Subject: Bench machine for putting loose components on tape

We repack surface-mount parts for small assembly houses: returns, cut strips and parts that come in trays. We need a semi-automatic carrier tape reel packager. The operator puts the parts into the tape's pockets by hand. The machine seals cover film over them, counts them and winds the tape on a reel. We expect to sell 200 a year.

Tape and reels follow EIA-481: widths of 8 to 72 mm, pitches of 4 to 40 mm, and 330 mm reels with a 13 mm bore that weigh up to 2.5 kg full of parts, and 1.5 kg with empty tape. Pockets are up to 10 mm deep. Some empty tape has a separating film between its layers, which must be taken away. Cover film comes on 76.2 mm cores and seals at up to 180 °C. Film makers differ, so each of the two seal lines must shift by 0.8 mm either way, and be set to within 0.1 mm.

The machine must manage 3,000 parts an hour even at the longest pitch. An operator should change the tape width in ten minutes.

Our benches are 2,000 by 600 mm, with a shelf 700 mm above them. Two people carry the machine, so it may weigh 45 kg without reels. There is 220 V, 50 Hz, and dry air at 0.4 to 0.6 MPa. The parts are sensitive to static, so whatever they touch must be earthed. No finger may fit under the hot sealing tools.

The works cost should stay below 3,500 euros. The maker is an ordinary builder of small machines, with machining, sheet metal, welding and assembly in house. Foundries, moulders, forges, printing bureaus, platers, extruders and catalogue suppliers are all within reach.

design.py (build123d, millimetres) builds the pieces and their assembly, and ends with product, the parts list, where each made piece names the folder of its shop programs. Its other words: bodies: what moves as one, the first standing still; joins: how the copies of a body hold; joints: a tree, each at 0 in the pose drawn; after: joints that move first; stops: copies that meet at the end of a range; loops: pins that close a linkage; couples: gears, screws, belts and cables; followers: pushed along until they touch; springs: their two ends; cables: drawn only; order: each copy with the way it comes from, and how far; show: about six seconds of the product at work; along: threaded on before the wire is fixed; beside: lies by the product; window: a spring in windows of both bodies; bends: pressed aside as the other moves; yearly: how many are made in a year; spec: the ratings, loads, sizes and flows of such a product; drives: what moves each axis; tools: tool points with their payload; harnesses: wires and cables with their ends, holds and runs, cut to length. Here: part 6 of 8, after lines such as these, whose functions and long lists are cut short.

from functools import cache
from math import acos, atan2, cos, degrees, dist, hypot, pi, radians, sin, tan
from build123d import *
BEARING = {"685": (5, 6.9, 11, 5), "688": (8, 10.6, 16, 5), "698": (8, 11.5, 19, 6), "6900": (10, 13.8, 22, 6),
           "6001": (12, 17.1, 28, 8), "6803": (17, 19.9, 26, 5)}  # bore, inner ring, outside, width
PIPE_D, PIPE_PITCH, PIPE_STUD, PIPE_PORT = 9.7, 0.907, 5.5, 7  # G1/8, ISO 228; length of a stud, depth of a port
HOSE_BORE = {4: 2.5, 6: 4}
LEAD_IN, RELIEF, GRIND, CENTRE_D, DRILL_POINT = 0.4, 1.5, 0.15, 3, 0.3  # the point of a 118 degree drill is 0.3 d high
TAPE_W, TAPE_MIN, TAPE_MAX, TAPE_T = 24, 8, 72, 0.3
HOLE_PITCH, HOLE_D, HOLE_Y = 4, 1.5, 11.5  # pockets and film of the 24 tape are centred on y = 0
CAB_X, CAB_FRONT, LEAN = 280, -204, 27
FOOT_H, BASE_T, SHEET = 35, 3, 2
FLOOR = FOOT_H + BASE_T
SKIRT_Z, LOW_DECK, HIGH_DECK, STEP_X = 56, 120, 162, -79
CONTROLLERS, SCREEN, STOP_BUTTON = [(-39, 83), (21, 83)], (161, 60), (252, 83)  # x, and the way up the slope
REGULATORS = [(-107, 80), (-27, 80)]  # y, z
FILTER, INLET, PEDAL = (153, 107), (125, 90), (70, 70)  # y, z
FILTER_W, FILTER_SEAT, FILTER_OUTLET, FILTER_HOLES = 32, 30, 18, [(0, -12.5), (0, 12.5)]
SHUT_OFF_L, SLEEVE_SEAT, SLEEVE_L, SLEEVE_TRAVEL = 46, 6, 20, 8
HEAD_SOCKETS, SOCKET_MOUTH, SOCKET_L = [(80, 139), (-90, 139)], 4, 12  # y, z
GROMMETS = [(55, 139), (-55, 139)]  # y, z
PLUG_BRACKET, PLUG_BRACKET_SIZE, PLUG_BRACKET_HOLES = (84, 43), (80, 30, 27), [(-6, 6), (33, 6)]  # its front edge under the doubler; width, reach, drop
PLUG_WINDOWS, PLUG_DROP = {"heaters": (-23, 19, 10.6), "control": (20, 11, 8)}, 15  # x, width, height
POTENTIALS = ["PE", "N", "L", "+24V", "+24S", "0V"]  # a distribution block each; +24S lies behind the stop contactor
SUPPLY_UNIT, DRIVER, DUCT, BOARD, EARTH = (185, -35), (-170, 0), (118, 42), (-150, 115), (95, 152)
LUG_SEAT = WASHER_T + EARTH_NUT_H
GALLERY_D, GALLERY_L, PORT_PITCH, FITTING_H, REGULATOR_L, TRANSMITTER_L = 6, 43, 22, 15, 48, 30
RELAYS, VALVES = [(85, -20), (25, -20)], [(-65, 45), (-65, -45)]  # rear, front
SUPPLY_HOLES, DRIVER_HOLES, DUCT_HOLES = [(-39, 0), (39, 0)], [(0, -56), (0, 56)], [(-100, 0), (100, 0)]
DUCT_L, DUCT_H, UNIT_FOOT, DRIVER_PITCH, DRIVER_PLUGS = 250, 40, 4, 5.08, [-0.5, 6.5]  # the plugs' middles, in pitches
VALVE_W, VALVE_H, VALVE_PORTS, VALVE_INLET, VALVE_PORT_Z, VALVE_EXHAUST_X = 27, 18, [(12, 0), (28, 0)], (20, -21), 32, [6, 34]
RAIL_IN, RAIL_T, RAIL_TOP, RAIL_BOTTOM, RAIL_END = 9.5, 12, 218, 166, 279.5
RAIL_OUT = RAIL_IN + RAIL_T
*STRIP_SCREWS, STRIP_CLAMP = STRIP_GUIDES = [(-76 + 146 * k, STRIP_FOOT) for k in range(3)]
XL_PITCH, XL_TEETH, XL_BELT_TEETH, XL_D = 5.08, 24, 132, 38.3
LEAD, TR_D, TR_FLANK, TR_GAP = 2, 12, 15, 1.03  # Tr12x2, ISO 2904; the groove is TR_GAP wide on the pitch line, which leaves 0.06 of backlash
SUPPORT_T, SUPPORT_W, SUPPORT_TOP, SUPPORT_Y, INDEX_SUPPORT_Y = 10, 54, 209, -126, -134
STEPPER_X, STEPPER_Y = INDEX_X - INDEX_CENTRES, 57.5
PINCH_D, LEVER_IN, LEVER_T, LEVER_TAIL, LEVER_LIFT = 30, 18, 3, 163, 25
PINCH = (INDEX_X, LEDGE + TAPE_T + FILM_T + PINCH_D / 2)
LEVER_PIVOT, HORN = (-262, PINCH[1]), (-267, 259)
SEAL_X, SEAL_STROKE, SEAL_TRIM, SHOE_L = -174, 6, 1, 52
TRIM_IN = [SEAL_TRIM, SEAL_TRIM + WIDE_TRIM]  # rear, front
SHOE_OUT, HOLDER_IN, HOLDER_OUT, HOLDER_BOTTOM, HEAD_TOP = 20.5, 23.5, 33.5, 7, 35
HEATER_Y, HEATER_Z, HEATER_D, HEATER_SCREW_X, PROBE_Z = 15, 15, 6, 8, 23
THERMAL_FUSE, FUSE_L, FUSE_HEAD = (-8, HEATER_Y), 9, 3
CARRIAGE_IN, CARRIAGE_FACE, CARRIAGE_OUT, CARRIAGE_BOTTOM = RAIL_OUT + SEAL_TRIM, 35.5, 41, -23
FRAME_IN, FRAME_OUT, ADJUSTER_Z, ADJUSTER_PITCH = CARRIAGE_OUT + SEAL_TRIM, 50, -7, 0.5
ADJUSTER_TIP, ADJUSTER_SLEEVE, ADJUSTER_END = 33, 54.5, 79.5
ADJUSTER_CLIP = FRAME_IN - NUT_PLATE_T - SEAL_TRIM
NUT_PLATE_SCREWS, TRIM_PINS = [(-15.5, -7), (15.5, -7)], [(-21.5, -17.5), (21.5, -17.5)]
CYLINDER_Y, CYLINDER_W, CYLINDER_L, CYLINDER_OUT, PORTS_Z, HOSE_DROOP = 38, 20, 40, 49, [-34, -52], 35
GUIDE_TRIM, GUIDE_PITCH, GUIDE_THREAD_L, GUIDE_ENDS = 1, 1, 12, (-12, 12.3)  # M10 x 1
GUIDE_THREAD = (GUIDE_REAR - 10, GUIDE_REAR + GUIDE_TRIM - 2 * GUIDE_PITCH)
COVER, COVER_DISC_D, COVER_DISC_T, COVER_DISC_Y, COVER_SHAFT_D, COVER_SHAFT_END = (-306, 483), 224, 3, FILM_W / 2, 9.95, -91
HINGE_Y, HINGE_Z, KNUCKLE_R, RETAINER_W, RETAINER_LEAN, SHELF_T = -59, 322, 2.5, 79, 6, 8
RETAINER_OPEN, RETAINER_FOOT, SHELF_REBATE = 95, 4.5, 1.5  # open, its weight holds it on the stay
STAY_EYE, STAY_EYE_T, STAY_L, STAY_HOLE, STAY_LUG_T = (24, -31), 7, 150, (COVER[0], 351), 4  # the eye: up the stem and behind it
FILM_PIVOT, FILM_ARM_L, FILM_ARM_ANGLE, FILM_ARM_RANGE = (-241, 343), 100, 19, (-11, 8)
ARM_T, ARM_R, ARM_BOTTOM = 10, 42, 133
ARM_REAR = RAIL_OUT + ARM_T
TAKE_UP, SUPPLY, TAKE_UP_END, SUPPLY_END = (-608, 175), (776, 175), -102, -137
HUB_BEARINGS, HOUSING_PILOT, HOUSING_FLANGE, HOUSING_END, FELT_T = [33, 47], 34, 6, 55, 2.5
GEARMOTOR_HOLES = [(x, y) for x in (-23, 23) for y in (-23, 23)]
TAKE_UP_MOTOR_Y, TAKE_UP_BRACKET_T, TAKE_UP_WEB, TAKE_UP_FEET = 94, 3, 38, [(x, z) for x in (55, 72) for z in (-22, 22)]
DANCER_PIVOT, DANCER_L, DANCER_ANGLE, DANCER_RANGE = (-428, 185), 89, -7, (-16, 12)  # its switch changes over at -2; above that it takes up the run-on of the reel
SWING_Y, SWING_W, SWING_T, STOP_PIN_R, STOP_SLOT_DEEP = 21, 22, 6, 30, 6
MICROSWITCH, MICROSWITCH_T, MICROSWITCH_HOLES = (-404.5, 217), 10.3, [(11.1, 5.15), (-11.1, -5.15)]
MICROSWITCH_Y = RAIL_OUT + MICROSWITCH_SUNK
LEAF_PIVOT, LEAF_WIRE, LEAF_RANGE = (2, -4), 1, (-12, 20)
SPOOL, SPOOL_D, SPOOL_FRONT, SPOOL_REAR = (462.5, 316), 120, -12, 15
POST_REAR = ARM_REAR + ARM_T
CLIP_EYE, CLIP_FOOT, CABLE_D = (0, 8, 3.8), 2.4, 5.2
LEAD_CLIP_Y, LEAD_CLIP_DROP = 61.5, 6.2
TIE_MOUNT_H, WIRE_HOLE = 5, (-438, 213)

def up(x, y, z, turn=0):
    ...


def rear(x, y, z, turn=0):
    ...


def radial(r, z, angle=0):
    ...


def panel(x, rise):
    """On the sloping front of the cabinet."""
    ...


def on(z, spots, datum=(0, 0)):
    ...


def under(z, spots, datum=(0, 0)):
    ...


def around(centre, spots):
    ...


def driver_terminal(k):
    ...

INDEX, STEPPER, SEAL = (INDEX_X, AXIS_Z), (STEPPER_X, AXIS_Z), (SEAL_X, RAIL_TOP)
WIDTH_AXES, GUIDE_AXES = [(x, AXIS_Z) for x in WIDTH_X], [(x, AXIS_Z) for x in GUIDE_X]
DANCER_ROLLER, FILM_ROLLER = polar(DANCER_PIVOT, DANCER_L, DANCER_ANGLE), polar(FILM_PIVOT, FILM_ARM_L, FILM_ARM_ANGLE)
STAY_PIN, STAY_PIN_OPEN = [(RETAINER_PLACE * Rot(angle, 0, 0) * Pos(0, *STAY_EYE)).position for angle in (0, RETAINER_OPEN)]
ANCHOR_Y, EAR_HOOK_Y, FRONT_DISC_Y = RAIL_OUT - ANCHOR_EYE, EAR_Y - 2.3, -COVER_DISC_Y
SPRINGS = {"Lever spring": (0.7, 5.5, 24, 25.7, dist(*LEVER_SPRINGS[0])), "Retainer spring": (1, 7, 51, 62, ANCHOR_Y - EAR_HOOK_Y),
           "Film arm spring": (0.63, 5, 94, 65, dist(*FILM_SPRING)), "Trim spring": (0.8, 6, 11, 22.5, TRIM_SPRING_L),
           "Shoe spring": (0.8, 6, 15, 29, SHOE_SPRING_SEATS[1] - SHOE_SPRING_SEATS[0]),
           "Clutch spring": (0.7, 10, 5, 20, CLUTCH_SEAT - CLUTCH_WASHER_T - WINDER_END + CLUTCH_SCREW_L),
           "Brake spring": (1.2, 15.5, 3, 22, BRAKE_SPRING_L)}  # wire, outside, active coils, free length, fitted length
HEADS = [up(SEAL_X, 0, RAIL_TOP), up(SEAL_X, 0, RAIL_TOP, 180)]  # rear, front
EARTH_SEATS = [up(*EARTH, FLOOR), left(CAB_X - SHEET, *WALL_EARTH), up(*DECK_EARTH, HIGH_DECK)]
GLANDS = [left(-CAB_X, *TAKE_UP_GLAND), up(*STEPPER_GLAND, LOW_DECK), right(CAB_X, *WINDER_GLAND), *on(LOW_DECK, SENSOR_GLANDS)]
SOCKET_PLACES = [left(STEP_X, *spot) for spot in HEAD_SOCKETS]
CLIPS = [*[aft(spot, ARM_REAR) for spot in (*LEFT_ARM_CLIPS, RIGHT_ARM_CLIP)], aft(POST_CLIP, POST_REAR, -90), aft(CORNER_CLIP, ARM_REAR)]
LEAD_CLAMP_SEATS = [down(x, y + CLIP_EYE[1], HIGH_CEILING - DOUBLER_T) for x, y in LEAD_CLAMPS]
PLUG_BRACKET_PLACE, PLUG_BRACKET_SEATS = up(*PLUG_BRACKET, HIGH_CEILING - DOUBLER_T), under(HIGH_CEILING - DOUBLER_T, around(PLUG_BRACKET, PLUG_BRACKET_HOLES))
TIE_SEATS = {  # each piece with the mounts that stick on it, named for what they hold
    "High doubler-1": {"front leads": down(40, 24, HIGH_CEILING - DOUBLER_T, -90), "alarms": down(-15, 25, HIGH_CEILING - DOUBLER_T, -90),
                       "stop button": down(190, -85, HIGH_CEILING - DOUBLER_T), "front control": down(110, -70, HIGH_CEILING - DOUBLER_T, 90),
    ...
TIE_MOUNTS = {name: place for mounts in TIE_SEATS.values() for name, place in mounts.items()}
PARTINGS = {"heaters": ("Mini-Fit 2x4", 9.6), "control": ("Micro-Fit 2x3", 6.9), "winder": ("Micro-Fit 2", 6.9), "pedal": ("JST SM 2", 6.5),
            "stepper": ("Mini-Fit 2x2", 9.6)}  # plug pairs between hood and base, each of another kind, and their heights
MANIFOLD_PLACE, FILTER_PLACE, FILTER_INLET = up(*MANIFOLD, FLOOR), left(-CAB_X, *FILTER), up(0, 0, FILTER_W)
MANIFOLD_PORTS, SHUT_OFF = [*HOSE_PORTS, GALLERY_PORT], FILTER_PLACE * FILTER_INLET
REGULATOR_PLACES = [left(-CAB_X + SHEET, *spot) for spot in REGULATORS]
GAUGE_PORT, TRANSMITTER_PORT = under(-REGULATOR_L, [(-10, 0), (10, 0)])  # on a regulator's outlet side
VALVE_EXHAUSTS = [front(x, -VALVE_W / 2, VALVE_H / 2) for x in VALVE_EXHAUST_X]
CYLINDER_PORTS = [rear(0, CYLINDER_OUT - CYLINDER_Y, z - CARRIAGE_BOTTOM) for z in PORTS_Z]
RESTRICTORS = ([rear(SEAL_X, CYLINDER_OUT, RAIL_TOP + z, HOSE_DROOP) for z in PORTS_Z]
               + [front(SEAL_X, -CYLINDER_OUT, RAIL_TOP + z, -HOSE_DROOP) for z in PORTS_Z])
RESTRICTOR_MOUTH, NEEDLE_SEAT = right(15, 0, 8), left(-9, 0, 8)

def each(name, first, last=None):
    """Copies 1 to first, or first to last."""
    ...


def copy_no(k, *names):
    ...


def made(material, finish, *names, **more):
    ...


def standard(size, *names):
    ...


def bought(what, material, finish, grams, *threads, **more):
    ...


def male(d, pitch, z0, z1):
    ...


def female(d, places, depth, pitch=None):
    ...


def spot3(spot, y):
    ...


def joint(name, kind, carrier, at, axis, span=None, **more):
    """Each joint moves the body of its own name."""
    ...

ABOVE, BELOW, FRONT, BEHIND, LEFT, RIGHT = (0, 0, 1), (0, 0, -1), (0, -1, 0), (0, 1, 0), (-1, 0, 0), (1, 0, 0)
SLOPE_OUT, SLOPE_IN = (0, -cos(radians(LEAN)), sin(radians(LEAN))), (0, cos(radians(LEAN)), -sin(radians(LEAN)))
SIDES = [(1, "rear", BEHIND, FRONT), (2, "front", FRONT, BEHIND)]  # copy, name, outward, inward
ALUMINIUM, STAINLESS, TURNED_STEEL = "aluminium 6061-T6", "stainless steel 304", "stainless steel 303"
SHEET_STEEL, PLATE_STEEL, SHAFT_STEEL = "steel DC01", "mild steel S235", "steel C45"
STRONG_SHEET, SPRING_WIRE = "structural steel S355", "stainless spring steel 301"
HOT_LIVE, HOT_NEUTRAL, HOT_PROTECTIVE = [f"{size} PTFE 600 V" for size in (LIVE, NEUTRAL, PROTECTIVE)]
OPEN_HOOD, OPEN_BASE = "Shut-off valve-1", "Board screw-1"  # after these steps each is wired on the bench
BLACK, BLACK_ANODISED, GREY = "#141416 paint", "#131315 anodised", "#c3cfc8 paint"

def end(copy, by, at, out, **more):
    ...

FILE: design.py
def base_plug(name):
    """A pair is latched into the plug bracket, or tied on a mount. The base's half has the socket contacts."""
    kind, high = PARTINGS[name]
    if name in PLUG_WINDOWS:
        seat, place = "Plug bracket-1", PLUG_BRACKET_PLACE * up(PLUG_WINDOWS[name][0], PLUG_BRACKET_SIZE[1], -PLUG_DROP, -90)
    else:
        seat, place = mount(name), TIE_MOUNTS[name] * Pos(0, 0, TIE_MOUNT_H + high / 2 + 0.1)
    return end(seat, kind, place.position, -place.x_axis.direction, row=list(place.y_axis.direction), after="@base")


def hood_plug(name, mate):
    half = base_plug(name)
    return {**half, "out": list(-Vector(half["out"])), "mates": f"{mate}.plug"}


def controller_clamps(k, x, y):
    return end(f"Temperature controller-{k}", "ferrule", (panel(*CONTROLLERS[k - 1]) * Pos(x, y, -60)).position, SLOPE_IN, row=list(RIGHT), pitch=7)


def relay_clamps(k, x, y):
    return end(f"Solid-state relay-{k}", "ferrule", (RELAYS[k - 1][0] + x, RELAYS[k - 1][1] + y, FLOOR + 19), ABOVE, row=list(RIGHT), pitch=28)


def supply_clamps(y):
    return end("Power supply-1", "ferrule", (SUPPLY_UNIT[0] + 57.5, SUPPLY_UNIT[1] + y, FLOOR + 16), ABOVE, row=list(BEHIND), pitch=9.5)


def driver_clamps(plug, offset=0):
    return end(f"Driver plug-{plug}", "ferrule", driver_terminal(DRIVER_PLUGS[plug - 1] + offset).position, LEFT, row=list(BEHIND), pitch=DRIVER_PITCH)


def inlet_tabs(z):
    return end("Mains inlet-1", "spade 4.8", (CAB_X - 26, INLET[0], INLET[1] + z), LEFT, row=list(BEHIND), pitch=14, after="@base")


def earth_lug(k):
    seat = EARTH_SEATS[k - 1] * Pos(0, 0, LUG_SEAT)
    return end(f"Earth stud-{k}", "ring M4", seat.position, (LEFT, FRONT, RIGHT)[k - 1], row=list(seat.z_axis.direction))


def bonding_lug(screw, seats, k, m, out):
    seat = seats[k - 1]
    return end(f"{screw}-{k}", f"ring M{m}", seat.position, out, row=list(seat.z_axis.direction))


def in_duct(x, side):
    return {"at": [x, DUCT[1] + 5 * side[1], FLOOR + 16], "along": list(RIGHT)}


def chain(net, size, amps, *pins):
    """Wires from each pin to the next."""
    return [[net, a, b, size, amps] for a, b in zip(pins, pins[1:])]


def hose(name, d, a, b, *way, **holds):
    return {"name": f"{name} hose", "after": OPEN_HOOD, "ends": {"from": a, "to": b}, "holds": holds, "runs": [["from", *way, "to"]],
            "cables": [{"kind": f"black PU hose {d}x{HOSE_BORE[d]}", "d": d, "from": "from", "to": "to"}]}


def manifold_port(k):
    mouth = MANIFOLD_PLACE * MANIFOLD_PORTS[k - 1] * Pos(0, 0, FITTING_H)
    return end(f"Hose fitting-{k}", "fitting", mouth.position, mouth.z_axis.direction, after="@base")


def regulator_port(k, side):
    """The FRONT port is the inlet."""
    y, z = REGULATORS[k - 1]
    return end(f"Regulator-{k}", "fitting", (SHEET + 52 - CAB_X, y + 27 * side[1], z), RIGHT)


def valve_port(k, spot):
    return end(f"Solenoid valve-{k}", "fitting", (*around(VALVES[k - 1], [spot])[0], FLOOR + VALVE_PORT_Z), ABOVE, after="@base")


def on_board(name, ref):
    return {"board": f"{name} board-1", "ref": ref}


def in_clip(k):
    eye = (CLIPS + LEAD_CLAMP_SEATS)[k - 1] * Pos(*CLIP_EYE)
    return {"by": f"Cable clip-{k}", "at": list(eye.position), "along": list(eye.x_axis.direction)}


def mount(name):
    return f"Tie mount-{list(TIE_MOUNTS).index(name) + 1}"


def mounts_on(*seats):
    return [mount(name) for seat in seats for name in TIE_SEATS[seat]]


def tied(copy, bridge, d):
    """A bundle d across, tied to the top of a bridge."""
    middle = bridge * Pos(0, 0, d / 2)
    return {"tie": copy, "at": list(middle.position), "along": list(middle.x_axis.direction)}


def on_mount(name, d):
    return tied(mount(name), TIE_MOUNTS[name] * Pos(0, 0, TIE_MOUNT_H), d)


def in_gland(k):
    middle = GLANDS[k - 1] * Pos(0, 0, 7)
    return {"by": (each("Gland", 3) + each("Sensor gland", 2))[k - 1], "at": list(middle.position), "along": list(middle.z_axis.direction)}


def air(inlet, outlet, bore, **valves):
    """A flow between two hose ends, from just inside each mouth."""
    inside = lambda mouth: list(Vector(mouth["at"]) - Vector(mouth["out"]) * 3)
    return {"of": "air", "bar": 6, "in": inside(inlet), "out": inside(outlet), "bore": bore, **valves}


def head_harness(k, name, outward, _):
    """Heater and thermocouple leads in a red glass-silicone sleeve, held to the cool end of the thermocouple's tail by a clip.
    With their plug drawn and the two set screws of its rods slackened, a hot end lifts off whole."""
    way = outward[1]
    at = lambda x, y, z: [SEAL_X + x, way * y, RAIL_TOP + z]
    branch, onward = ((at(8, 32, 43), [0.6, 0.7, -0.35]), (at(17, 41, 42), [0.5, -0.6, -0.6]))[k - 1]
    over_head = ([at(-39, 12, 25), at(-33, 12, 40), at(-15, 20, 48), at(0, 26, 47)], [at(-39, 18, 25), at(-31, 24, 42), at(-10, 30, 50)])[k - 1]
    if k == 1:  # bent by hand, clear of the left arm
        bow = Edge.make_spline([Vector(spot) for spot in over_head])
        over_head = [list(bow @ (n / 8)) for n in range(9)]
    to_cabinet = ([at(-24, 86, -10), at(-16, 94, -50), at(20, 84, -77)],
                  [at(-58, 62, 9), at(-74, 60, -20), at(-66, 64, -48), at(-38, 74, -64), at(10, 88, -76)])[k - 1]
    loop, fuse, drop, tail, probe, trunk = ((82, 29, 60, 28, 29, 160), (100, 32, 48, 32, 35, 222))[k - 1]
    return {
        "name": f"{name.capitalize()} head", "after": OPEN_HOOD,
        "ends": {"heater": end(f"Cartridge heater-{k}", "lead", at(-27, HEATER_Y, HEATER_Z), LEFT, row=list(ABOVE), pitch=1.7),
                 "fuse": end(f"Thermal fuse-{k}", "lead", (HEADS[k - 1] * Pos(*THERMAL_FUSE, HEAD_TOP + FUSE_HEAD)).position, ABOVE, row=list(RIGHT), pitch=1.7),
                 "probe": end(f"Thermocouple-{k}", "lead", at(0, SHOE_OUT + 44, PROBE_Z), outward, row=list(ABOVE), pitch=1.2),
                 "plug": end(f"Head socket-{k}", "M12 power 6", (SOCKET_PLACES[k - 1] * Pos(0, 0, SOCKET_MOUTH)).position, LEFT)},
        "holds": {"tail": {"by": f"Lead clip-{k}", "at": at(0, LEAD_CLIP_Y, PROBE_Z - LEAD_CLIP_DROP), "along": list(LEFT)},
                  "join": {"at": at(-22, 76, 18) if k == 1 else at(-30, 68, 19), "along": [-0.5, 0.5, -0.7] if k == 1 else list(LEFT)},
                  "branch": {"at": branch, "along": onward}},
        "runs": [{"via": ["heater", loop, *over_head, "branch"], "cover": "red sleeve", "dressed": k == 1},
                 {"via": ["fuse", fuse, "branch"], "cover": "red sleeve"},
                 {"via": ["branch", drop, at(20, 50, 29), at(14, 58, 19), "tail"], "cover": "red sleeve"},
                 {"via": ["tail", tail, "join"], "cover": "red sleeve"},
                 ["probe", probe, "join"],
                 {"via": ["join", trunk, *to_cabinet, "plug"], "cover": "red sleeve"}],
        "wires": [[f"FUSED{k}", "heater.1", "fuse.2", HOT_LIVE, 0.45], *head_wires(k, "plug", "fuse.1", "heater.2", "probe.1", "probe.2", "heater.3")]}


def head_wires(k, connector, *ends):
    """From a head's plug or socket. Pin 3 stays empty between mains and thermocouple, and pin 6 is the leading earth contact."""
    cores = ((f"HEAT{k}", 1, HOT_LIVE, 0.45), ("N", 2, HOT_NEUTRAL, 0.45), (f"TC{k}+", 4, "AWG22 green PTFE 600 V", 0.001),
             (f"TC{k}-", 5, "AWG22 white PTFE 600 V", 0.001), ("PE", 6, HOT_PROTECTIVE, 0))  # green and white are type K extension wire
    return [[net, far, f"{connector}.{pin}", size, amps] for (net, pin, size, amps), far in zip(cores, ends)]


def seal_hose(k, name, outward, port):
    """Port 0 presses the shoe down, port 1 lifts it."""
    (gy, gz), mouth = GROMMETS[k - 1], RESTRICTORS[2 * k - 2 + port] * RESTRICTOR_MOUTH
    lane = gy + 2.2 - 4.4 * port
    return hose(f"{name.capitalize()} {('press', 'lift')[port]}", 4,
                end(f"Flow restrictor-{2 * k - 1 + port}", "fitting", mouth.position, mouth.z_axis.direction),
                valve_port(k, VALVE_PORTS[1 - port]),
                ((190, 175), (189, 182))[k - 1][port], [STEP_X - 40, lane + 8 * outward[1], gz - 4 * port], [STEP_X, lane, gz - 2.4])


def sensor_cable(signal):
    return {"kind": "3x0.14 cable", "d": 3.2, "from": "sensor", "to": "board",
            "cores": [["+24F", "1", "1", "brown", 0.04], [signal, "2", "2", "black", 0.01], ["0V", "3", "3", "blue", 0.04]]}


def heat_control(far):
    """The pulses of both controllers, on one side of their plug pair."""
    return [[f"SSR{k}{pole}", f"plug.{2 * k + pin}", f"{name} {far}.{pin}", f"0.25 mm2 {colour}", 0.02]
            for k, name, _, _ in SIDES for pin, pole, colour in ((1, "+", "red"), (2, "-", "black"))]


def base_tail(name, plug, ends, runs, wires, **holds):
    """From units on the base to the plug pair of a cable that stays with the hood."""
    return {"name": f"{name} tail", "after": OPEN_BASE, "ends": {**ends, "plug": base_plug(plug)}, "holds": holds, "runs": runs,
            "wires": [[net, near, f"plug.{pin}", size, amps] for pin, (net, near, size, amps) in enumerate(wires, 1)]}

STEPPER_CORES = [("A+", "black"), ("A-", "grey"), ("B+", "brown"), ("B-", "blue")]
CONTROLLER = "PID temperature controller 48 x 48, 220 V 5 W, type K input, SSR output, two alarm relays, push-in terminals"
TOUCH_PANEL = "touch panel 4.3 inch, 24 V 5 W, RS-485"
GEARMOTOR, STEPPER_MOTOR = "DC torque gear motor, frame 80, 24 V 10 W, 50 rpm, 0.8 N m", "stepper motor NEMA 23 x 56, 2.8 A, 1.2 N m"
CYLINDER, PRESSURE_GAUGE = "compact air cylinder 16 x 10, double acting, FKM seals", "pressure gauge 48, 1 MPa, G1/8 back entry"
REGULATOR, KNOB, PINCH_ROLLER = "air regulator G1/4, 0.05 to 0.7 MPa, panel mount, two gauge ports", "control knob 41, bore 8", "urethane-tyred ball bearing roller 30 x 5, tapped hub"
PINCH_ROLLERS = [("Pinch roller", f"grooved {PINCH_ROLLER}"), ("Plain pinch roller", PINCH_ROLLER)]  # rear, front
STOP_SWITCH, TOGGLE_SWITCH, ROCKER_SWITCH = "latching push-button switch 16, 24 V 3 A", "toggle switch 24 V 3 A", "rocker switch 21 x 15, 24 V 6 A"
LEAF_SWITCH, POTENTIOMETER = "low-torque rotary microswitch 28 x 16 with wire lever, 25 degrees of overtravel, 24 V 5 A", "potentiometer 10 k, 16 mm"
SLIDE_VALVE, RESTRICTOR = "3/2 hand slide valve, G1/8 to 6 tube, NBR seals", "elbow flow restrictor, M5 to 4 tube"
SLIP_CLUTCH = "adjustable friction slip clutch 25 x 30, bores 12 and 8, for continuous slip, set to 0.3 N m"
GAUGE_TAP = end("Small hose fitting-1", "fitting", (REGULATOR_PLACES[0] * GAUGE_PORT * Pos(0, 0, FITTING_H)).position, RIGHT)
AIR_INLET = end("Shut-off valve-1", "fitting", (SHUT_OFF * Pos(0, 0, SHUT_OFF_L)).position, LEFT)
FILTERED_AIR = end("Air filter-1", "fitting", (FILTER_OUTLET - CAB_X, *FILTER), RIGHT)

product = {
    "name": "Semi-automatic carrier tape reel packager",
    "yearly": 200,
    "pieces": {
        **made(SHEET_STEEL, GREY, "Hood", "Left side", "Right side", "Step wall", "Rear cover", "Top hatch"),
        **made(PLATE_STEEL, GREY, "High doubler", "Low doubler"),
        **made(SHEET_STEEL, BLACK, "Base", "Floor hatch", "Stepper bracket", "Belt guard", "Take-up bracket", "Coupling guard", "Winder cover"),
        **made(STRONG_SHEET, "#24262a paint", "Retainer", "Stay lug"),
        **made(ALUMINIUM, BLACK_ANODISED, "Rear rail", "Front rail", "Left arm", "Right arm", "Mast", "Winder post", "Hinge shelf", "Film arm",
               "Rail stand", "Arm foot", "Cover hub", "Rear film disc", "Front film disc", "Reel flange", "Take-up collar", "Supply clamp", "Bearing housing",
               "Wheel collar", "Spool disc", "Spool cap"),
        **made(ALUMINIUM, "aluminium", "Index support", "Middle support", "Right support", "Edge bar", "Arm bracket", "Rear seal frame", "Front seal frame",
               "Seal carriage", "Dancer arm", "Pulley spacer", "Stop ring"),
        **made(ALUMINIUM, "aluminium", "Guide block", threads=female(10, under(0, [(0, 0)]), GUIDE_THREAD_L, GUIDE_PITCH)),
        **made(ALUMINIUM, "aluminium", "Manifold", threads=female(PIPE_D, MANIFOLD_PORTS, PIPE_PORT, PIPE_PITCH)),
        **made(STAINLESS, "stainless steel", "Loading plate", "Peel finger", "Wide peel finger", "Sensor bracket", "Wide sensor bracket", "Pinch lever", "Lever bracket",
               "Ledge strip", "Deck shim", "Plug bracket"),
        **made(STAINLESS, "polished stainless steel", "Deflector"),
        **made(TURNED_STEEL, "stainless steel", "Width screw", "Second width screw", "Sprocket", "Take-up spindle", "Supply spindle", "Winder spindle",
               "Cover shaft", "Guide roller", "Wide guide roller", "Guide ring", "Pull rod", "Rod joint", "Brake disc"),
        **made(TURNED_STEEL, "stainless steel", "Guide spindle", threads=[male(10, GUIDE_PITCH, *GUIDE_THREAD)]),
        **made(TURNED_STEEL, "stainless steel", "Seal adjuster", threads=[male(6, ADJUSTER_PITCH, ADJUSTER_CLIP, ADJUSTER_SLEEVE - RELIEF)]),
        **made(PLATE_STEEL, "nickel", "Shoe holder"),
        **made("brass C360", "nickel", "Nut plate", threads=female(6, [rear(0, 0, ADJUSTER_Z)], 5, ADJUSTER_PITCH)),
        **made("brass C360", "nickel", "Width nut", "Lever pivot", "Support wheel"),
        **made("brass C360", "brass", "Yoke"),
        **made(SHAFT_STEEL, "blackened steel", "Index shaft", "Roller axle"),
        **made("stainless steel 420", "stainless steel", "Seal shoe", "Anvil"),
        **made("mica sheet", "#b8a888 plastic", "Insulator"),  # rigid, silicone-bonded, for 500 C
        **made("acetal (POM)", "black plastic", "Roller", "Roll core", "Spool core", "Wide spool core"),
        **made(SPRING_WIRE, "stainless steel", *SPRINGS),
        **made("felt", "felt", "Brake felt", "Clutch felt"),
        **made("FR4", "green plastic", "Interface board", "Speed board"),

        **standard("ISO4762 M3x10", "Sensor screw"),
        **standard("ISO4762 M3x12", "Board screw"),
        **standard("ISO4762 M3x16", "Flange screw"),
        **standard("ISO4762 M3x22", "Valve screw"),
        **standard("ISO4762 M3x25", "Manifold screw"),
        **standard("ISO4762 M3x35", "Filter screw"),
        **standard("ISO4762 M3x45", "Cylinder screw"),
        **standard("ISO4762 M4x8", "Nut plate screw"),
        **standard("ISO4762 M4x10", "Stepper bracket screw"),
        **standard("ISO4762 M4x12", "Stepper screw"),
        **standard("ISO4762 M4x14", "Housing screw"),
        **standard("ISO4762 M4x16", "Bushing screw", "Cover hub screw"),
        **standard("ISO4762 M4x20", "Edge bar screw"),
        **standard("ISO4762 M4x30", "Frame screw", "Shelf screw"),
        **standard("ISO4762 M4x35", "Guide block screw"),
        **standard("ISO4762 M5x10", "Left arm screw"),
        **standard("ISO4762 M5x12", "Arm bracket screw", "Take-up screw"),
        **standard("ISO4762 M5x16", "Deck screw"),
        **standard("ISO4762 M5x20", "Right arm screw", "Cover shaft screw"),
        **standard("ISO4762 M5x30", "Arm foot screw"),
        **standard("ISO4762 M5x35", "Stand screw"),
        **standard("ISO4762 M6x12", "Post screw"),
        **standard("ISO7380 M3x5", "Plug bracket screw"),
        **standard("ISO7380 M3x6", "Power supply screw", "Guide end screw", "Lead clamp screw"),
        **standard("ISO7380 M3x8", "Inlet screw", "Guard screw", "Hinge screw", "Clip screw"),
        **standard("ISO7380 M3x10", "Front roller screw", "Core screw"),
        **standard("ISO7380 M3x14", "Spool cap screw"),
        **standard("ISO7380 M3x16", "Microswitch screw"),
        **standard("ISO7380 M3x30", "Winder cover screw"),
        **standard("ISO7380 M4x6", "Rail and duct screw", "Rear cover screw", "Hatch screw"),
        **standard("ISO7380 M4x8", "Base screw", "Unit screw", "Plate screw"),
        **standard("ISO7380 M4x10", "Driver screw", "Pivot screw", "Deflector screw", "Rail earth screw"),
        **standard("ISO7380 M4x14", "Finger screw"),
        **standard("ISO7380 M4x20", "Shoe screw"),
        **standard("ISO7380 M5x10", "Axle end screw"),
        **standard("ISO7380 M8x20", "Mast screw"),
        **standard("ISO10642 M3x10", "Lever bracket screw", "Rear roller screw", "Yoke screw"),
        **standard("ISO10642 M3x20", "Anvil screw"),
        **standard("ISO10642 M4x10", "Joint screw", "Film disc screw"),
        **standard("ISO10642 M5x16", "Axle screw"),
        **standard("ISO10642 M5x20", "Winder motor screw"),
        **standard("ISO4026 M3x5", "Joint set screw"),
        **standard("ISO4026 M3x6", "Heater set screw"),
        **standard("ISO4026 M3x8", "Rod set screw"),
        **standard("ISO4026 M4x5", "Collar set screw", "Pulley set screw", "Winder set screw"),
        **standard("ISO4026 M4x6", "Flange set screw", "Coupling set screw"),
        **standard("ISO4026 M4x12", "Long set screw"),
        **standard("ISO4026 M5x10", "Guide set screw", "Spool set screw"),
        **standard("ISO4026 M5x16", "Clamp set screw"),
        **standard("ISO2338 4x8", "Lever stop"),
        **standard("ISO2338 3x20", "Brake pin"),
        **standard("ISO2338 4x16", "Arm dowel"),
        **standard("ISO2338 5x35", "Trim pin"),
        **standard("ISO4032 M4", "Earth nut", "Stepper nut"),
        **standard("ISO4035 M6x0.75", "Toggle nut"),
        **standard("ISO4035 M12x1.5", "Gland nut"),
        **standard("DIN6799 4", "Adjuster clip"),
        **standard("DIN6799 6", "Guide clip"),
        **standard("DIN6799 8", "Sprocket clip"),
        **standard("ISO7089 M3", "Lead clamp washer"),
        **standard("ISO7089 M8", "Clutch washer"),
        **standard("ISO7089 M6", "Stay washer"),
        **standard("ISO7040 M6", "Stay nut"),
        **standard("ISO4035 M5", "Film switch nut"),
        **standard("DIN466 M5", "Strip nut"),
        **standard("DIN466 M8", "Brake nut"),
        **standard("CLINCH M3", "Small clinch nut"),
        **standard("CLINCH M4", "Clinch nut"),
        **standard("CLINCH M6", "Foot nut"),
        **standard("STUD M4x12", "Earth stud"),
        **standard("GLAND M12", "Gland", "Sensor gland"),
        **{f"Bearing {size} {ring}": {"bought": f"BEARING {size}"} for size in BEARING for ring in ("outer", "inner")},
        "Wide roller bearing": {"bought": "BEARING 685"},

        "Drive pin": bought("hardened stepped locating pin, shank 2 m6 x 4, nose 1.4 x 4", "bearing steel 100Cr6", "steel", 0.15),
        "Arm stop pin": bought("hardened dowel pin 3 x 10, ISO 8734", "bearing steel 100Cr6", "steel", 0.55),
        "Foot": bought("rubber foot 40 x 35 with M6 stud", "rubber NBR", "black rubber", 45, male(6, 1, FOOT_H, FOOT_H + 8)),
        "Grommet": bought("membrane grommet 22, pierced to the bundle's size", "rubber NBR", "black rubber", 1.6),
        "Head socket": bought("M12 power panel socket, M-coded, 5 poles and earth, 630 V 8 A, with leads", "brass C360", "nickel", 16, male(16, 1.5, -SOCKET_L, 0)),
        "Socket nut": bought("panel nut M16 x 1.5", "brass C360", "nickel", 3, *female(16, on(3, [(0, 0)]), 3, 1.5)),
        **{name: bought("toothed lock washer 4.3, DIN 6797 A", "spring steel", "zinc steel", 0.1) for name in ("Earth washer", "Hatch washer", "Lock washer")},
        "Stand washer": bought("toothed lock washer 5.3, DIN 6797 A", "spring steel", "zinc steel", 0.2),
        "Tie mount": bought("self-adhesive cable tie mount 19 x 19", "PA6", "white plastic", 0.8),
        "Tie post": bought("stand-off cable tie holder 28 high, with M3 stud", "PA6", "white plastic", 1, male(3, 0.5, -4, 0)),
        "Lead clip": bought("spring cross clip, 7 to 4", "stainless spring steel 301", "stainless steel", 0.6),
        "Cable clip": bought("P-clip for 5 cable", "PA6", "black plastic", 0.5),
        "Temperature controller": bought(CONTROLLER, "PC V0", "black plastic", 115),
        "Controller display": bought(CONTROLLER, "PC", "#1c1830 plastic", 1),
        "Controller clip": bought("panel mounting clip 45 x 45", "PA6", "black plastic", 5),
        "Touch panel": bought(TOUCH_PANEL, "ABS V0", "#363c46 plastic", 230),
        "Touch display": bought(TOUCH_PANEL, "PET", "white plastic", 8),
        "Touch panel clip": bought("panel mounting clip 119 x 93", "PA6", "black plastic", 12),
        "Stop switch": bought(STOP_SWITCH, "PA6 V0", "black plastic", 8, male(16, 1, -12, 0)),
        "Stop button": bought(STOP_SWITCH, "PC", "#c01828 plastic", 1),
        "Pedal socket": bought("circular socket 16, 2 poles, for the pedal", "zinc", "nickel", 12, male(16, 1, -12, 0)),
        "Panel nut": bought("panel nut M16 x 1", "brass C360", "nickel", 3, *female(16, on(3, [(0, 0)]), 3, 1)),
        "Mains inlet": bought("IEC C14 inlet with two-pole switch and 4 A fuse, 250 V", "PA6 V0", "black plastic", 40),
        "Gauge": bought(PRESSURE_GAUGE, SHEET_STEEL, BLACK, 55, male(PIPE_D, PIPE_PITCH, -12, 0)),
        "Gauge bezel": bought(PRESSURE_GAUGE, STAINLESS, "polished stainless steel", 8),
        "Gauge dial": bought(PRESSURE_GAUGE, "aluminium 5052-H32", "white paint", 3),
        "Gauge needle": bought(PRESSURE_GAUGE, "aluminium 5052-H32", BLACK, 0.1),
        "Gauge glass": bought(PRESSURE_GAUGE, "acrylic", "clear", 1.5),
        "Gauge fitting": bought("push-in fitting, G1/8 female to 4 tube", "brass C360", "nickel", 16, *female(PIPE_D, under(0, [(0, 0)]), 11, PIPE_PITCH)),
        "Regulator": bought(REGULATOR, "aluminium A380", "aluminium", 170, male(30, 1.5, 0, 9), *female(PIPE_D, [GAUGE_PORT, TRANSMITTER_PORT], PIPE_PORT, PIPE_PITCH)),
        "Regulator knob": bought(REGULATOR, "acetal (POM)", "#8b9697 plastic", 12),
        "Regulator nut": bought("panel nut M30 x 1.5", "acetal (POM)", "#8b9697 plastic", 2, *female(30, on(5, [(0, 0)]), 5, 1.5)),
        "Air filter": bought("air filter 5 micron with drain, G1/8 to 6 tube", "PA6-GF30", "black plastic", 110, *female(PIPE_D, [FILTER_INLET], PIPE_PORT, PIPE_PITCH)),
        "Shut-off valve": bought(SLIDE_VALVE, "brass C360", "nickel", 45, male(PIPE_D, PIPE_PITCH, -PIPE_STUD, 0)),
        "Shut-off sleeve": bought(SLIDE_VALVE, ALUMINIUM, BLACK_ANODISED, 8),
        "Hose fitting": bought("push-in fitting, G1/8 with sealing ring to 6 tube", "brass C360", "nickel", 13, male(PIPE_D, PIPE_PITCH, -PIPE_STUD, 0)),
        "Small hose fitting": bought("push-in fitting, G1/8 with sealing ring to 4 tube", "brass C360", "nickel", 13, male(PIPE_D, PIPE_PITCH, -PIPE_STUD, 0)),
        "Pressure transmitter": bought("pressure transmitter G1/8 with sealing ring, 1 MPa, two-wire, 24 V, 4 to 20 mA", STAINLESS, "stainless steel", 35,
                                       male(PIPE_D, PIPE_PITCH, -PIPE_STUD, 0)),
        "Port plug": bought("blanking screw G1/8 with sealing ring", "brass C360", "nickel", 6, male(PIPE_D, PIPE_PITCH, -PIPE_STUD, 0)),
        "Solenoid valve": bought("5/2 solenoid valve M5, 24 V 2.5 W, with push-in fittings", "aluminium A380", "aluminium", 120, *female(5, VALVE_EXHAUSTS, 4.5)),
        "Silencer": bought("sintered exhaust silencer M5", "phosphor bronze", "bronze", 3, male(5, 0.8, -4, 0)),
        "Flow restrictor": bought(RESTRICTOR, "PBT-GF30", "black plastic", 4, male(5, 0.8, -3.5, 0), *female(3, [NEEDLE_SEAT], 7)),
        "Restrictor needle": bought(RESTRICTOR, "brass C360", "nickel", 2, male(3, 0.5, -5, 0)),
        "Seal cylinder": bought(CYLINDER, "aluminium 6063-T6", "aluminium", 48, *female(5, CYLINDER_PORTS, 4.5)),
        "Piston rod": bought(CYLINDER, STAINLESS, "stainless steel", 10, male(4, 0.7, -8, 0)),
        "Cartridge heater": bought("cartridge heater 6 x 50, 220 V 100 W", STAINLESS, "stainless steel", 8),
        "Thermocouple": bought("screw-in thermocouple, type K, M4, with spring guard", STAINLESS, "stainless steel", 7, male(4, 0.7, -8, 0)),
        "Thermal fuse": bought("thermal fuse 280 C, 250 V 2 A, in a screw-in M5 case", STAINLESS, "stainless steel", 2.5, male(5, 0.8, -FUSE_L, 0)),
        "Fibre head": bought("reflective fibre sensor head M4, with two fibres", STAINLESS, "stainless steel", 2, male(4, 0.7, -1.8, 0)),
        "DIN rail": bought("top-hat rail 35 x 7.5 x 300", "galvanised steel DX51D", "zinc steel", 105),
        "Amplifier rail": bought("top-hat rail 35 x 7.5 x 40", "galvanised steel DX51D", "zinc steel", 14),
        "Rail end stop": bought("end stop 6 wide, clips on the rail", "PA6 V0", "grey plastic", 7),
        "Fibre amplifier": bought("fibre amplifier 24 V 1 W, clips on the rail", "PC", "black plastic", 30),
        "PLC": bought("PLC, 8 inputs, 2 analogue inputs, 5 transistor outputs and 1 relay output, 24 V 8 W, two plug-in terminal strips, clips on the rail", "PC-ABS V0", "dark grey plastic", 250),
        "Distribution block": bought("terminal block with 8 joined push-in clamps of 1.5 mm2, 500 V 17 A, clips on the rail", "PA6 V0", "grey plastic", 18),
        "Fuse terminal": bought("fuse terminal 6 wide with 5 x 20 fuse T 1 A, clips on the rail", "PA6 V0", "black plastic", 14),
        "Stop contactor": bought("mini contactor, 4 poles 9 A, coil 24 V 3 W, clips on the rail", "PA6 V0", "dark grey plastic", 210),
        "Circuit breaker": bought("circuit breaker C4, two poles, 230 V, clips on the rail", "PA6 V0", "white plastic", 200),
        "Power supply": bought("enclosed power supply, 220 V to 24 V 100 W, lever terminals", "aluminium 5052-H32", "aluminium", 340, *female(3, under(0, SUPPLY_HOLES), 4)),
        "Stepper driver": bought("microstep driver 24 V 4 A", "aluminium 6063-T6", BLACK, 230),
        "Driver plug": bought("pluggable screw terminal block, 6 poles at 5.08, 12 A", "PA6 V0", "green plastic", 9),
        "Solid-state relay": bought("solid-state relay 240 V 10 A, push-in terminals", "PBT-GF30 V0", "black plastic", 100),
        "Wire duct": bought("slotted wire duct 25 x 40 x 250", "PVC", "grey plastic", 45),
        "Duct lid": bought("snap-on lid 25 x 250 for a wire duct", "PVC", "grey plastic", 14, flexible=True),
        "Board spacer": bought("spacer 6 x 3.2 x 6", "PA6", "white plastic", 0.2),
        "Cover spacer": bought("spacer 6 x 3.2 x 24", "PA6", "black plastic", 0.6),
        "Finger spacer": bought("spacer 8 x 4.3 x 3", STAINLESS, "stainless steel", 0.8),
        "Sensor spacer": bought("spacer 7 x 3.2 x 3", STAINLESS, "stainless steel", 0.7),
        "Long guide shaft": bought("hardened linear shaft 12 h6 x 180", "hardened shaft steel", "chrome", 160),
        "Short guide shaft": bought("hardened linear shaft 12 h6 x 160", "hardened shaft steel", "chrome", 142),
        "Stop collar": bought("shaft collar 12 x 22 x 8", STAINLESS, "blackened steel", 16, *female(4, [radial(11, 4, 90)], 5)),
        "Ball bushing": bought("flanged linear ball bushing LMK12UU", "bearing steel 100Cr6", "steel", 76),
        "Ball oiler": bought("press-in ball oiler 4 x 4", "brass C360", "nickel", 0.3),
        "Rod bush": bought("PTFE-lined wrapped bush 5 x 7 x 8", "phosphor bronze", "bronze", 1.1),
        "Width pulley": bought("timing pulley XL, 24 teeth, bore 8", ALUMINIUM, BLACK_ANODISED, 42, *female(4, [radial(XL_D / 2, 0)], 15)),
        "Width belt": bought("timing belt 264 XL 037", "rubber CR", "black rubber", 15),
        "Index pulley": bought("timing pulley HTD 3M, 32 teeth, bore 10", ALUMINIUM, "aluminium", 26, *female(4, [radial(10.5, 10)], 5.5)),
        "Motor pulley": bought("timing pulley HTD 3M, 16 teeth, bore 6.35", ALUMINIUM, "aluminium", 9, *female(4, [radial(8.6, 10)], 5.4)),
        "Index belt": bought("timing belt HTD 207-3M-9", "rubber CR", "black rubber", 4),
        "Knob": bought(KNOB, "bakelite", "black plastic", 42, *female(4, [radial(20.5, 9)], 16.5)),
        "Knob cap": bought(KNOB, "aluminium 5052-H32", "aluminium", 2),
        "Feather key": bought("parallel key 3 x 3 x 100 with round ends, of DIN 6880 key steel", "steel C45", "steel", 7),
        "Stepper motor": bought(STEPPER_MOTOR, "mild steel S235", BLACK, 680),
        "Stepper shaft": bought(STEPPER_MOTOR, "steel C45", "steel", 10),
        "Gearmotor": bought(GEARMOTOR, "aluminium A380", "#2b7285 paint", 950, *female(5, on(0, GEARMOTOR_HOLES), 12)),
        "Gearmotor shaft": bought(GEARMOTOR, "steel C45", "steel", 16),
        "Slip clutch": bought(SLIP_CLUTCH, ALUMINIUM, "aluminium", 26, *female(4, [radial(12.5, 5)], 6.5)),
        "Slip clutch hub": bought(SLIP_CLUTCH, "steel C45", "steel", 38, *female(4, [radial(12.5, 25)], 8.5)),
        "Clutch screw": bought("shoulder screw 8 x 16, M6, ISO 7379", STAINLESS, "stainless steel", 14, male(6, 1, -11, 0)),
        "Strip screw": bought("shoulder screw 5.5 x 3, M4, DIN 923", STAINLESS, "stainless steel", 2, male(4, 0.7, -6, 0)),
        "Strip bolt": bought("cup square bolt M5 x 25, DIN 603", STAINLESS, "stainless steel", 6, male(5, 0.8, -25, -9)),
        "Stay screw": bought("hardened shoulder screw 6 x 8, M5, ISO 7379, 12.9", "alloy steel 42CrMo4", "blackened steel", 5, male(5, 0.8, -9.5, 0)),
        "Stay rod": bought("eye bolt M6 x 150, DIN 444", STAINLESS, "stainless steel", 38, {"male": True, "d": 6, "pitch": 1, "from": [STAY_L - 24, 0, 0], "to": [STAY_L, 0, 0]}),
        "Stay buffer": bought("polyurethane buffer ring 16 x 5.9 x 12, 90 Shore A", "rubber PU", "black rubber", 2.5),
        "Coupling shim": bought("shim washer 12 x 17 x 1", STAINLESS, "steel", 0.9),
        "Pivot shim": bought("shim washer 8 x 11 x 0.5", STAINLESS, "steel", 0.2),
        "Shoulder screw": bought("low-head shoulder screw 8 x 6.5, M6", STAINLESS, "stainless steel", 5, male(6, 1, -9, 0)),
        "Thumb screw": bought("knurled thumb screw M5, tall head", STAINLESS, "stainless steel", 42, male(5, 0.8, 0, 13.5)),
        "Clamp lever": bought("adjustable clamping lever M6 x 29", "zinc", BLACK, 45, male(6, 1, 0, 29)),
        "Spring post": bought("spring post M3", STAINLESS, "stainless steel", 1, male(3, 0.5, -3, 0)),
        "Spring anchor": bought("spring anchor M4", STAINLESS, "stainless steel", 3, male(4, 0.7, -8, 0)),
        "Spring eye": bought("spring anchor M3", STAINLESS, "stainless steel", 0.7, male(3, 0.5, -6, 0)),
        **{f"{name} hub": bought(what, STAINLESS, "stainless steel", 6, *female(3, on(LEVER_IN - HOLE_Y, [(0, 0)]), 9)) for name, what in PINCH_ROLLERS},
        **{name: bought(what, "rubber PU", "#16485a plastic", 6) for name, what in PINCH_ROLLERS},
        "Fixed hinge leaf": bought("butt hinge 79", STAINLESS, "stainless steel", 26),
        "Moving hinge leaf": bought("butt hinge 79", STAINLESS, "stainless steel", 14),
        "Microswitch": bought(LEAF_SWITCH, "PBT-GF30", "black plastic", 7),
        "Microswitch leaf": bought(LEAF_SWITCH, "stainless spring steel 301", "stainless steel", 0.6),
        "Toggle switch": bought(TOGGLE_SWITCH, "brass C360", "nickel", 5, male(6, 0.75, -3, 6)),
        "Toggle lever": bought(TOGGLE_SWITCH, "brass C360", "nickel", 0.4),
        "Toggle cap": bought("push-on cap for a toggle lever", "PVC", "#a01820 plastic", 0.3),
        "Film end switch": bought("inductive proximity switch M5, 24 V, range 1 on all metals", STAINLESS, "stainless steel", 5, male(5, 0.8, 0, ARM_T)),
        "Potentiometer": bought(POTENTIOMETER, "zinc", "zinc steel", 6, male(7, 0.75, -2, 4)),
        "Potentiometer shaft": bought(POTENTIOMETER, ALUMINIUM, "aluminium", 1.4),
        "Potentiometer nut": bought("panel nut M7", "brass C360", "nickel", 0.8, *female(7, on(2, [(0, 0)]), 2, 0.75)),
        "Dial knob": bought("pointer knob 25, for a knurled 6 shaft", "ABS", "black plastic", 4),
        "Rocker switch": bought(ROCKER_SWITCH, "PA6 V0", "black plastic", 4),
        "Rocker": bought(ROCKER_SWITCH, "PC", "#b01420 plastic", 1),

        "Reel": bought("tape reel 330 x 24, EIA-481", "PS", "#1f3a66 plastic", 300, prop=True),
        "Wound tape": bought("carrier tape 24, wound", "PS", "#2c342e plastic", 40, prop=True),
        "Carrier tape": bought("carrier tape 24, EIA-481", "PS", "#1b1b20 plastic", 13, prop=True, flexible=True),
        "Film roll": bought("roll of heat-seal cover film 21.3", "PET", "#d8d6cc plastic", 480, prop=True),
        "Cover film": bought("heat-seal cover film 21.3", "PET", "clear", 1.3, prop=True, flexible=True),
        "Interleaf": bought("interleaf film", "PET", "#8a9096 plastic", 0.7, prop=True, flexible=True),
    },
    "bodies": {
        "frame": ["Hood-1"],
        "index": [*copy_no(1, "Index shaft", "Feather key", "Sprocket", "Sprocket clip", "Pulley spacer", "Index pulley", "Pulley set screw"), *each("Bearing 6900 inner", 2),
                  "Knob-2", "Knob cap-2", "Long set screw-4"],
        "index motor": ["Stepper shaft-1", "Motor pulley-1", "Pulley set screw-2"],
        "width knob": [*copy_no(1, "Width screw", "Width pulley", "Knob", "Knob cap", "Long set screw"), "Long set screw-3", *each("Bearing 698 inner", 2)],
        "second screw": ["Second width screw-1", *copy_no(2, "Width pulley", "Long set screw"), *each("Bearing 698 inner", 3, 4)],
        "width": [*copy_no(1, "Front rail", "Front seal frame", "Lever bracket", "Bearing 6803 outer", "Sensor spacer", "Sensor bracket", "Sensor screw", "Fibre head"),
                  *each("Ledge strip", 2), *each("Strip screw", len(STRIP_SCREWS)), "Strip bolt-1", "Strip nut-1", "Rail earth screw-1", "Earth washer-12",
                  *copy_no(2, "Trim spring", "Loading plate", "Nut plate", "Lever pivot", "Pivot screw", "Lever stop", "Lever spring"), "Spring post-3",
                  *each("Nut plate screw", 3, 4), *each("Trim pin", 3, 4), *each("Frame screw", 6, 10),
                  *each("Ball bushing", 2), *each("Bushing screw", 8), *each("Width nut", 2), *each("Flange screw", 8), *each("Plate screw", 4),
                  *each("Lever bracket screw", 2), *each("Ball oiler", 2)],
        "support wheel": [*copy_no(1, "Support wheel", "Bearing 6803 inner", "Wheel collar"), "Collar set screw-3"],
        **{body: members for k, name, _, _ in SIDES for body, members in {
            f"{name} lever": [f"Pinch lever-{k}", f"{PINCH_ROLLERS[k - 1][0]} hub-1", f"{name.capitalize()} roller screw-1", f"Spring post-{2 * k}"],
            f"{name} pinch roller": [f"{PINCH_ROLLERS[k - 1][0]}-1"],
            f"{name} adjuster": copy_no(k, "Seal adjuster", "Adjuster clip"),
            f"{name} trim": [*copy_no(k, "Seal carriage", "Anvil", "Seal cylinder", "Shoe spring"), *each("Rod bush", 4 * k - 3, 4 * k),
                             *[c for piece in ("Anvil screw", "Cylinder screw", "Flow restrictor", "Restrictor needle") for c in each(piece, 2 * k - 1, 2 * k)]],
            f"{name} seal": [*copy_no(k, "Seal shoe", "Shoe holder", "Insulator", "Cartridge heater", "Heater set screw", "Thermocouple", "Lead clip", "Yoke", "Rod joint",
                                      "Joint screw", "Joint set screw", "Piston rod", "Thermal fuse"),
                             *[c for piece in ("Pull rod", "Rod set screw", "Yoke screw", "Shoe screw") for c in each(piece, 2 * k - 1, 2 * k)]]}.items()},
        "take-up": [*copy_no(1, "Take-up spindle", "Reel flange", "Flange set screw", "Drive pin", "Reel", "Take-up collar", "Clamp lever", "Slip clutch",
                             "Coupling shim", "Coupling set screw"), *each("Bearing 6001 inner", 2)],
        "take-up motor": ["Gearmotor shaft-1", "Slip clutch hub-1", "Coupling set screw-2"],
        "supply": [*copy_no(1, "Supply spindle", "Supply clamp", "Clamp set screw", "Brake disc", "Brake pin", "Brake spring", "Brake nut", "Wound tape"),
                   *copy_no(2, "Reel flange", "Flange set screw", "Drive pin", "Reel"), *each("Bearing 6001 inner", 3, 4)],
        "winder": [*copy_no(1, "Winder spindle", "Winder set screw", "Clutch felt", "Clutch washer", "Clutch spring", "Clutch screw"), "Gearmotor shaft-2"],
        "spool": [*copy_no(1, "Spool core", "Spool cap", "Spool set screw"), *[c for piece in ("Spool disc", "Core screw", "Spool cap screw") for c in each(piece, 2)]],
        **{body: members for k, name, arm in ((1, "dancer", "Dancer arm-1"), (2, "film arm", "Film arm-1")) for body, members in {
            name: [arm, *copy_no(k, "Arm stop pin", "Roller axle", "Axle screw", "Axle end screw"), f"Bearing 698 outer-{4 + k}", *each("Bearing 688 inner", 2 * k - 1, 2 * k),
                   *each("Spring eye", k - 1)],
            f"{name} roller": [f"Roller-{k}", *each("Bearing 688 outer", 2 * k - 1, 2 * k)]}.items()},
        "dancer switch": ["Microswitch leaf-1"],
        "film roll": [*each("Roll core", 2), "Film roll-1"],
        "film disc": ["Front film disc-1"],
        "retainer": ["Retainer-1", "Moving hinge leaf-1", "Stay lug-1", "Stay screw-1"],
        "stay": copy_no(1, "Stay rod", "Stay buffer", "Stay washer", "Stay nut"),
        "film trim": ["Guide spindle-1", "Guide clip-1", "Guide end screw-1", *each("Bearing 685 inner", 2)],
        "guide roller": ["Guide roller-1", "Guide ring-1", *each("Bearing 685 outer", 2)],
        "film trim lock": ["Thumb screw-1"],
        "air shut-off": ["Shut-off sleeve-1"],
        "front pressure": ["Regulator knob-1"],
        "rear pressure": ["Regulator knob-2"],
        "stop button": ["Stop button-1"],
        "toggle": ["Toggle lever-1", "Toggle cap-1"],
        "rocker": ["Rocker-1"],
        "speed dial": ["Potentiometer shaft-1", "Dial knob-1"],
    },
    "joins": [
        *[[piece, "Hood-1", "weld"] for piece in copy_no(1, "Left side", "Right side", "Step wall", "High doubler", "Low doubler")],  # TIG, dressed flush
        ["Moving hinge leaf-1", "Retainer-1", "weld"],  # spot welds
        ["Stay lug-1", "Retainer-1", "weld"],
        *[[nut, sheet, "press"] for nut, sheet in zip(each("Clinch nut", 18), ["Left side-1"] * 3 + ["Right side-1"] * 3 + ["Hood-1"] * 12)],
        *[[nut, sheet, "press"] for nut, sheet in zip(each("Small clinch nut", 6), ["Left side-1"] * 2 + ["Right side-1"] * 2 + ["Coupling guard-1"] * 2)],
        *[[insert, "Base-1", "press"] for insert in ["Earth stud-1", *each("Foot nut", 4)]],
        ["Earth stud-2", "Right side-1", "press"],
        ["Earth stud-3", "Hood-1", "press"],
        *[[grommet, "Step wall-1", "snap"] for grommet in each("Grommet", 2)],
        *[[copy, seat, "glue"] for seat in TIE_SEATS for copy in mounts_on(seat)],
        *[[*copy_no(k, "Controller clip", "Temperature controller"), "clamp"] for k in (1, 2)],
        *[[*copy_no(k, "Lead clip", "Thermocouple"), "clamp"] for k in (1, 2)],
        ["Touch panel clip-1", "Touch panel-1", "clamp"],
        ["Touch display-1", "Touch panel-1", "glue"],  # bonded by the panel's maker
        *[[unit, "DIN rail-1", "snap"] for unit in copy_no(1, "PLC", "Fuse terminal", "Stop contactor", "Circuit breaker") + each("Distribution block", len(POTENTIALS))],
        *[[stop, "DIN rail-1", "snap"] for stop in each("Rail end stop", 2)],
        *[[unit, "Amplifier rail-1", "snap"] for unit in ("Fibre amplifier-1", *each("Rail end stop", 3, 4))],
        *[[plug, "Stepper driver-1", "snap"] for plug in each("Driver plug", 2)],
        ["Duct lid-1", "Wire duct-1", "snap"],
        ["Rocker switch-1", "Winder post-1", "snap"],
        ["Dial knob-1", "Potentiometer shaft-1", "press"],
        *[[f"Bearing {size} outer-{k}", seat, "press"] for size, seats in {
            "698": ["Rear rail-1", "Middle support-1", "Rear rail-1", "Right support-1", "Dancer arm-1", "Film arm-1"],
            "6900": ["Rear rail-1", "Index support-1"], "6803": ["Front rail-1"], "6001": ["Bearing housing-1"] * 2 + ["Bearing housing-2"] * 2,
            "688": ["Roller-1"] * 2 + ["Roller-2"] * 2, "685": ["Guide roller-1"] * 2}.items() for k, seat in enumerate(seats, 1)],
        *[[bearing, "Wide guide roller-1", "press"] for bearing in each("Wide roller bearing", 2)],
        *[[ring, shaft, "press"] for ring, shaft in (("Bearing 698 inner-1", "Width screw-1"), ("Bearing 698 inner-3", "Second width screw-1"))],
        *[[ring, spindle, "glue"] for ring, spindle in zip(each("Bearing 6001 inner", 4), ["Take-up spindle-1"] * 2 + ["Supply spindle-1"] * 2)],  # retaining compound
        *[[*copy_no(k, "Ball oiler", "Width nut"), "press"] for k in (1, 2)],
        ["Toggle cap-1", "Toggle lever-1", "press"],
        ["Stay buffer-1", "Stay rod-1", "press"],
        ["Stop ring-1", "Long guide shaft-1", "press"],
        ["Stop ring-2", "Short guide shaft-1", "press"],
        *[[*copy_no(k, "Adjuster clip", "Seal adjuster"), "snap"] for k in (1, 2)],
        ["Guide clip-1", "Guide spindle-1", "snap"],
        ["Sprocket-1", "Index shaft-1", "press"],
        ["Sprocket clip-1", "Index shaft-1", "snap"],
        ["Feather key-1", "Index shaft-1", "press"],
        *[[f"Rod bush-{k + 1}", f"Seal carriage-{k // 4 + 1}", "press"] for k in range(8)],
        *[[pin, seat, "press"] for pin, seat in zip(
            [*each("Trim pin", 4), *each("Arm dowel", 4), *each("Lever stop", 2), *each("Arm stop pin", 2), *each("Drive pin", 2), "Brake pin-1"],
            [*["Rear seal frame-1"] * 2, *["Front seal frame-1"] * 2, *["Rear rail-1"] * 3, "Arm bracket-1", "Left arm-1", "Lever bracket-1", "Dancer arm-1",
             "Film arm-1", *each("Reel flange", 2), "Supply spindle-1"])],
        ["Wheel collar-1", "Bearing 6803 inner-1", "glue"],  # retaining compound
        ["Brake felt-1", "Bearing housing-2", "glue"],
        ["Clutch felt-1", "Winder spindle-1", "glue"],
        ["Guide ring-1", "Guide roller-1", "press"],
        ["Wound tape-1", "Reel-2", "linked"],
        *[["Film roll-1", core, "linked"] for core in each("Roll core", 2)],  # wound on a tube of its own, which is a push fit on the cores
    ],
    "joints": [
        joint("index", "hinge", "frame", spot3(INDEX, RAIL_OUT - 3), FRONT),
        joint("index motor", "hinge", "frame", spot3(STEPPER, STEPPER_Y), FRONT),
        joint("width knob", "hinge", "frame", spot3(WIDTH_AXES[0], SUPPORT_Y - 3), BEHIND, [(w - TAPE_W) * 360 / LEAD for w in (TAPE_MIN, TAPE_MAX)]),
        joint("second screw", "hinge", "frame", spot3(WIDTH_AXES[1], SUPPORT_Y - 3), BEHIND),
        joint("width", "slide", "frame", spot3(GUIDE_AXES[0], -RAIL_OUT), FRONT, [TAPE_MIN - TAPE_W, TAPE_MAX - TAPE_W]),
        joint("support wheel", "slide", "index", spot3(INDEX, -RAIL_OUT), FRONT, [TAPE_MIN - TAPE_W, TAPE_MAX - TAPE_W]),
        *[j for k, name, out, _ in SIDES for j in (
            joint(f"{name} lever", "hinge", ("frame", "width")[k - 1], spot3(LEVER_PIVOT, out[1] * (LEVER_IN + LEVER_T / 2)), FRONT, [0, LEVER_LIFT]),
            joint(f"{name} pinch roller", "hinge", f"{name} lever", spot3(PINCH, out[1] * HOLE_Y), BEHIND),
            joint(f"{name} adjuster", "screw", ("frame", "width")[k - 1], (SEAL_X, out[1] * FRAME_IN, RAIL_TOP + ADJUSTER_Z), out,
                  [trim * 360 / ADJUSTER_PITCH for trim in (-TRIM_IN[k - 1], SEAL_TRIM)], pitch=ADJUSTER_PITCH),
            joint(f"{name} trim", "slide", ("frame", "width")[k - 1], spot3(around(SEAL, TRIM_PINS)[0], out[1] * CARRIAGE_FACE), out, [-TRIM_IN[k - 1], SEAL_TRIM]),
            joint(f"{name} seal", "slide", f"{name} trim", (SEAL_X, out[1] * CYLINDER_Y, RAIL_TOP + CARRIAGE_BOTTOM), BELOW, [0, SEAL_STROKE]))],
        joint("take-up motor", "hinge", "frame", spot3(TAKE_UP, TAKE_UP_MOTOR_Y), FRONT),
        joint("take-up", "hinge", "take-up motor", spot3(TAKE_UP, HOUSING_END + 18), FRONT, holds_by=["Slip clutch hub-1", "Slip clutch-1"]),
        joint("supply", "hinge", "frame", spot3(SUPPLY, ARM_REAR), FRONT, holds_by=["Brake felt-1", "Brake disc-1"]),
        joint("winder", "hinge", "frame", spot3(SPOOL, POST_REAR), FRONT),
        joint("spool", "hinge", "winder", spot3(SPOOL, 0), FRONT, holds_by=["Clutch felt-1", "Spool core-1"]),
        joint("dancer", "hinge", "frame", spot3(DANCER_PIVOT, SWING_Y - 3), FRONT, DANCER_RANGE, holds_by="load"),
        joint("dancer roller", "hinge", "dancer", spot3(DANCER_ROLLER, 0), BEHIND),
        joint("dancer switch", "hinge", "frame", spot3(around(MICROSWITCH, [LEAF_PIVOT])[0], MICROSWITCH_Y - MICROSWITCH_T + 2), FRONT, LEAF_RANGE),
        joint("film arm", "hinge", "frame", spot3(FILM_PIVOT, SWING_Y - 3), FRONT, FILM_ARM_RANGE, holds_by="load"),
        joint("film arm roller", "hinge", "film arm", spot3(FILM_ROLLER, 0), BEHIND),
        joint("film roll", "hinge", "frame", spot3(COVER, 0), FRONT),
        joint("retainer", "hinge", "frame", (COVER[0], HINGE_Y, HINGE_Z), RIGHT, [0, RETAINER_OPEN]),  # on the narrowest roll it shuts 5 degrees further
        joint("stay", "hinge", "retainer", STAY_PIN, RIGHT),
        joint("film disc", "slide", "frame", spot3(COVER, FRONT_DISC_Y), FRONT, [0, FRONT_DISC_Y - COVER_SHAFT_END], comes_out=True, after={"retainer": RETAINER_OPEN}),
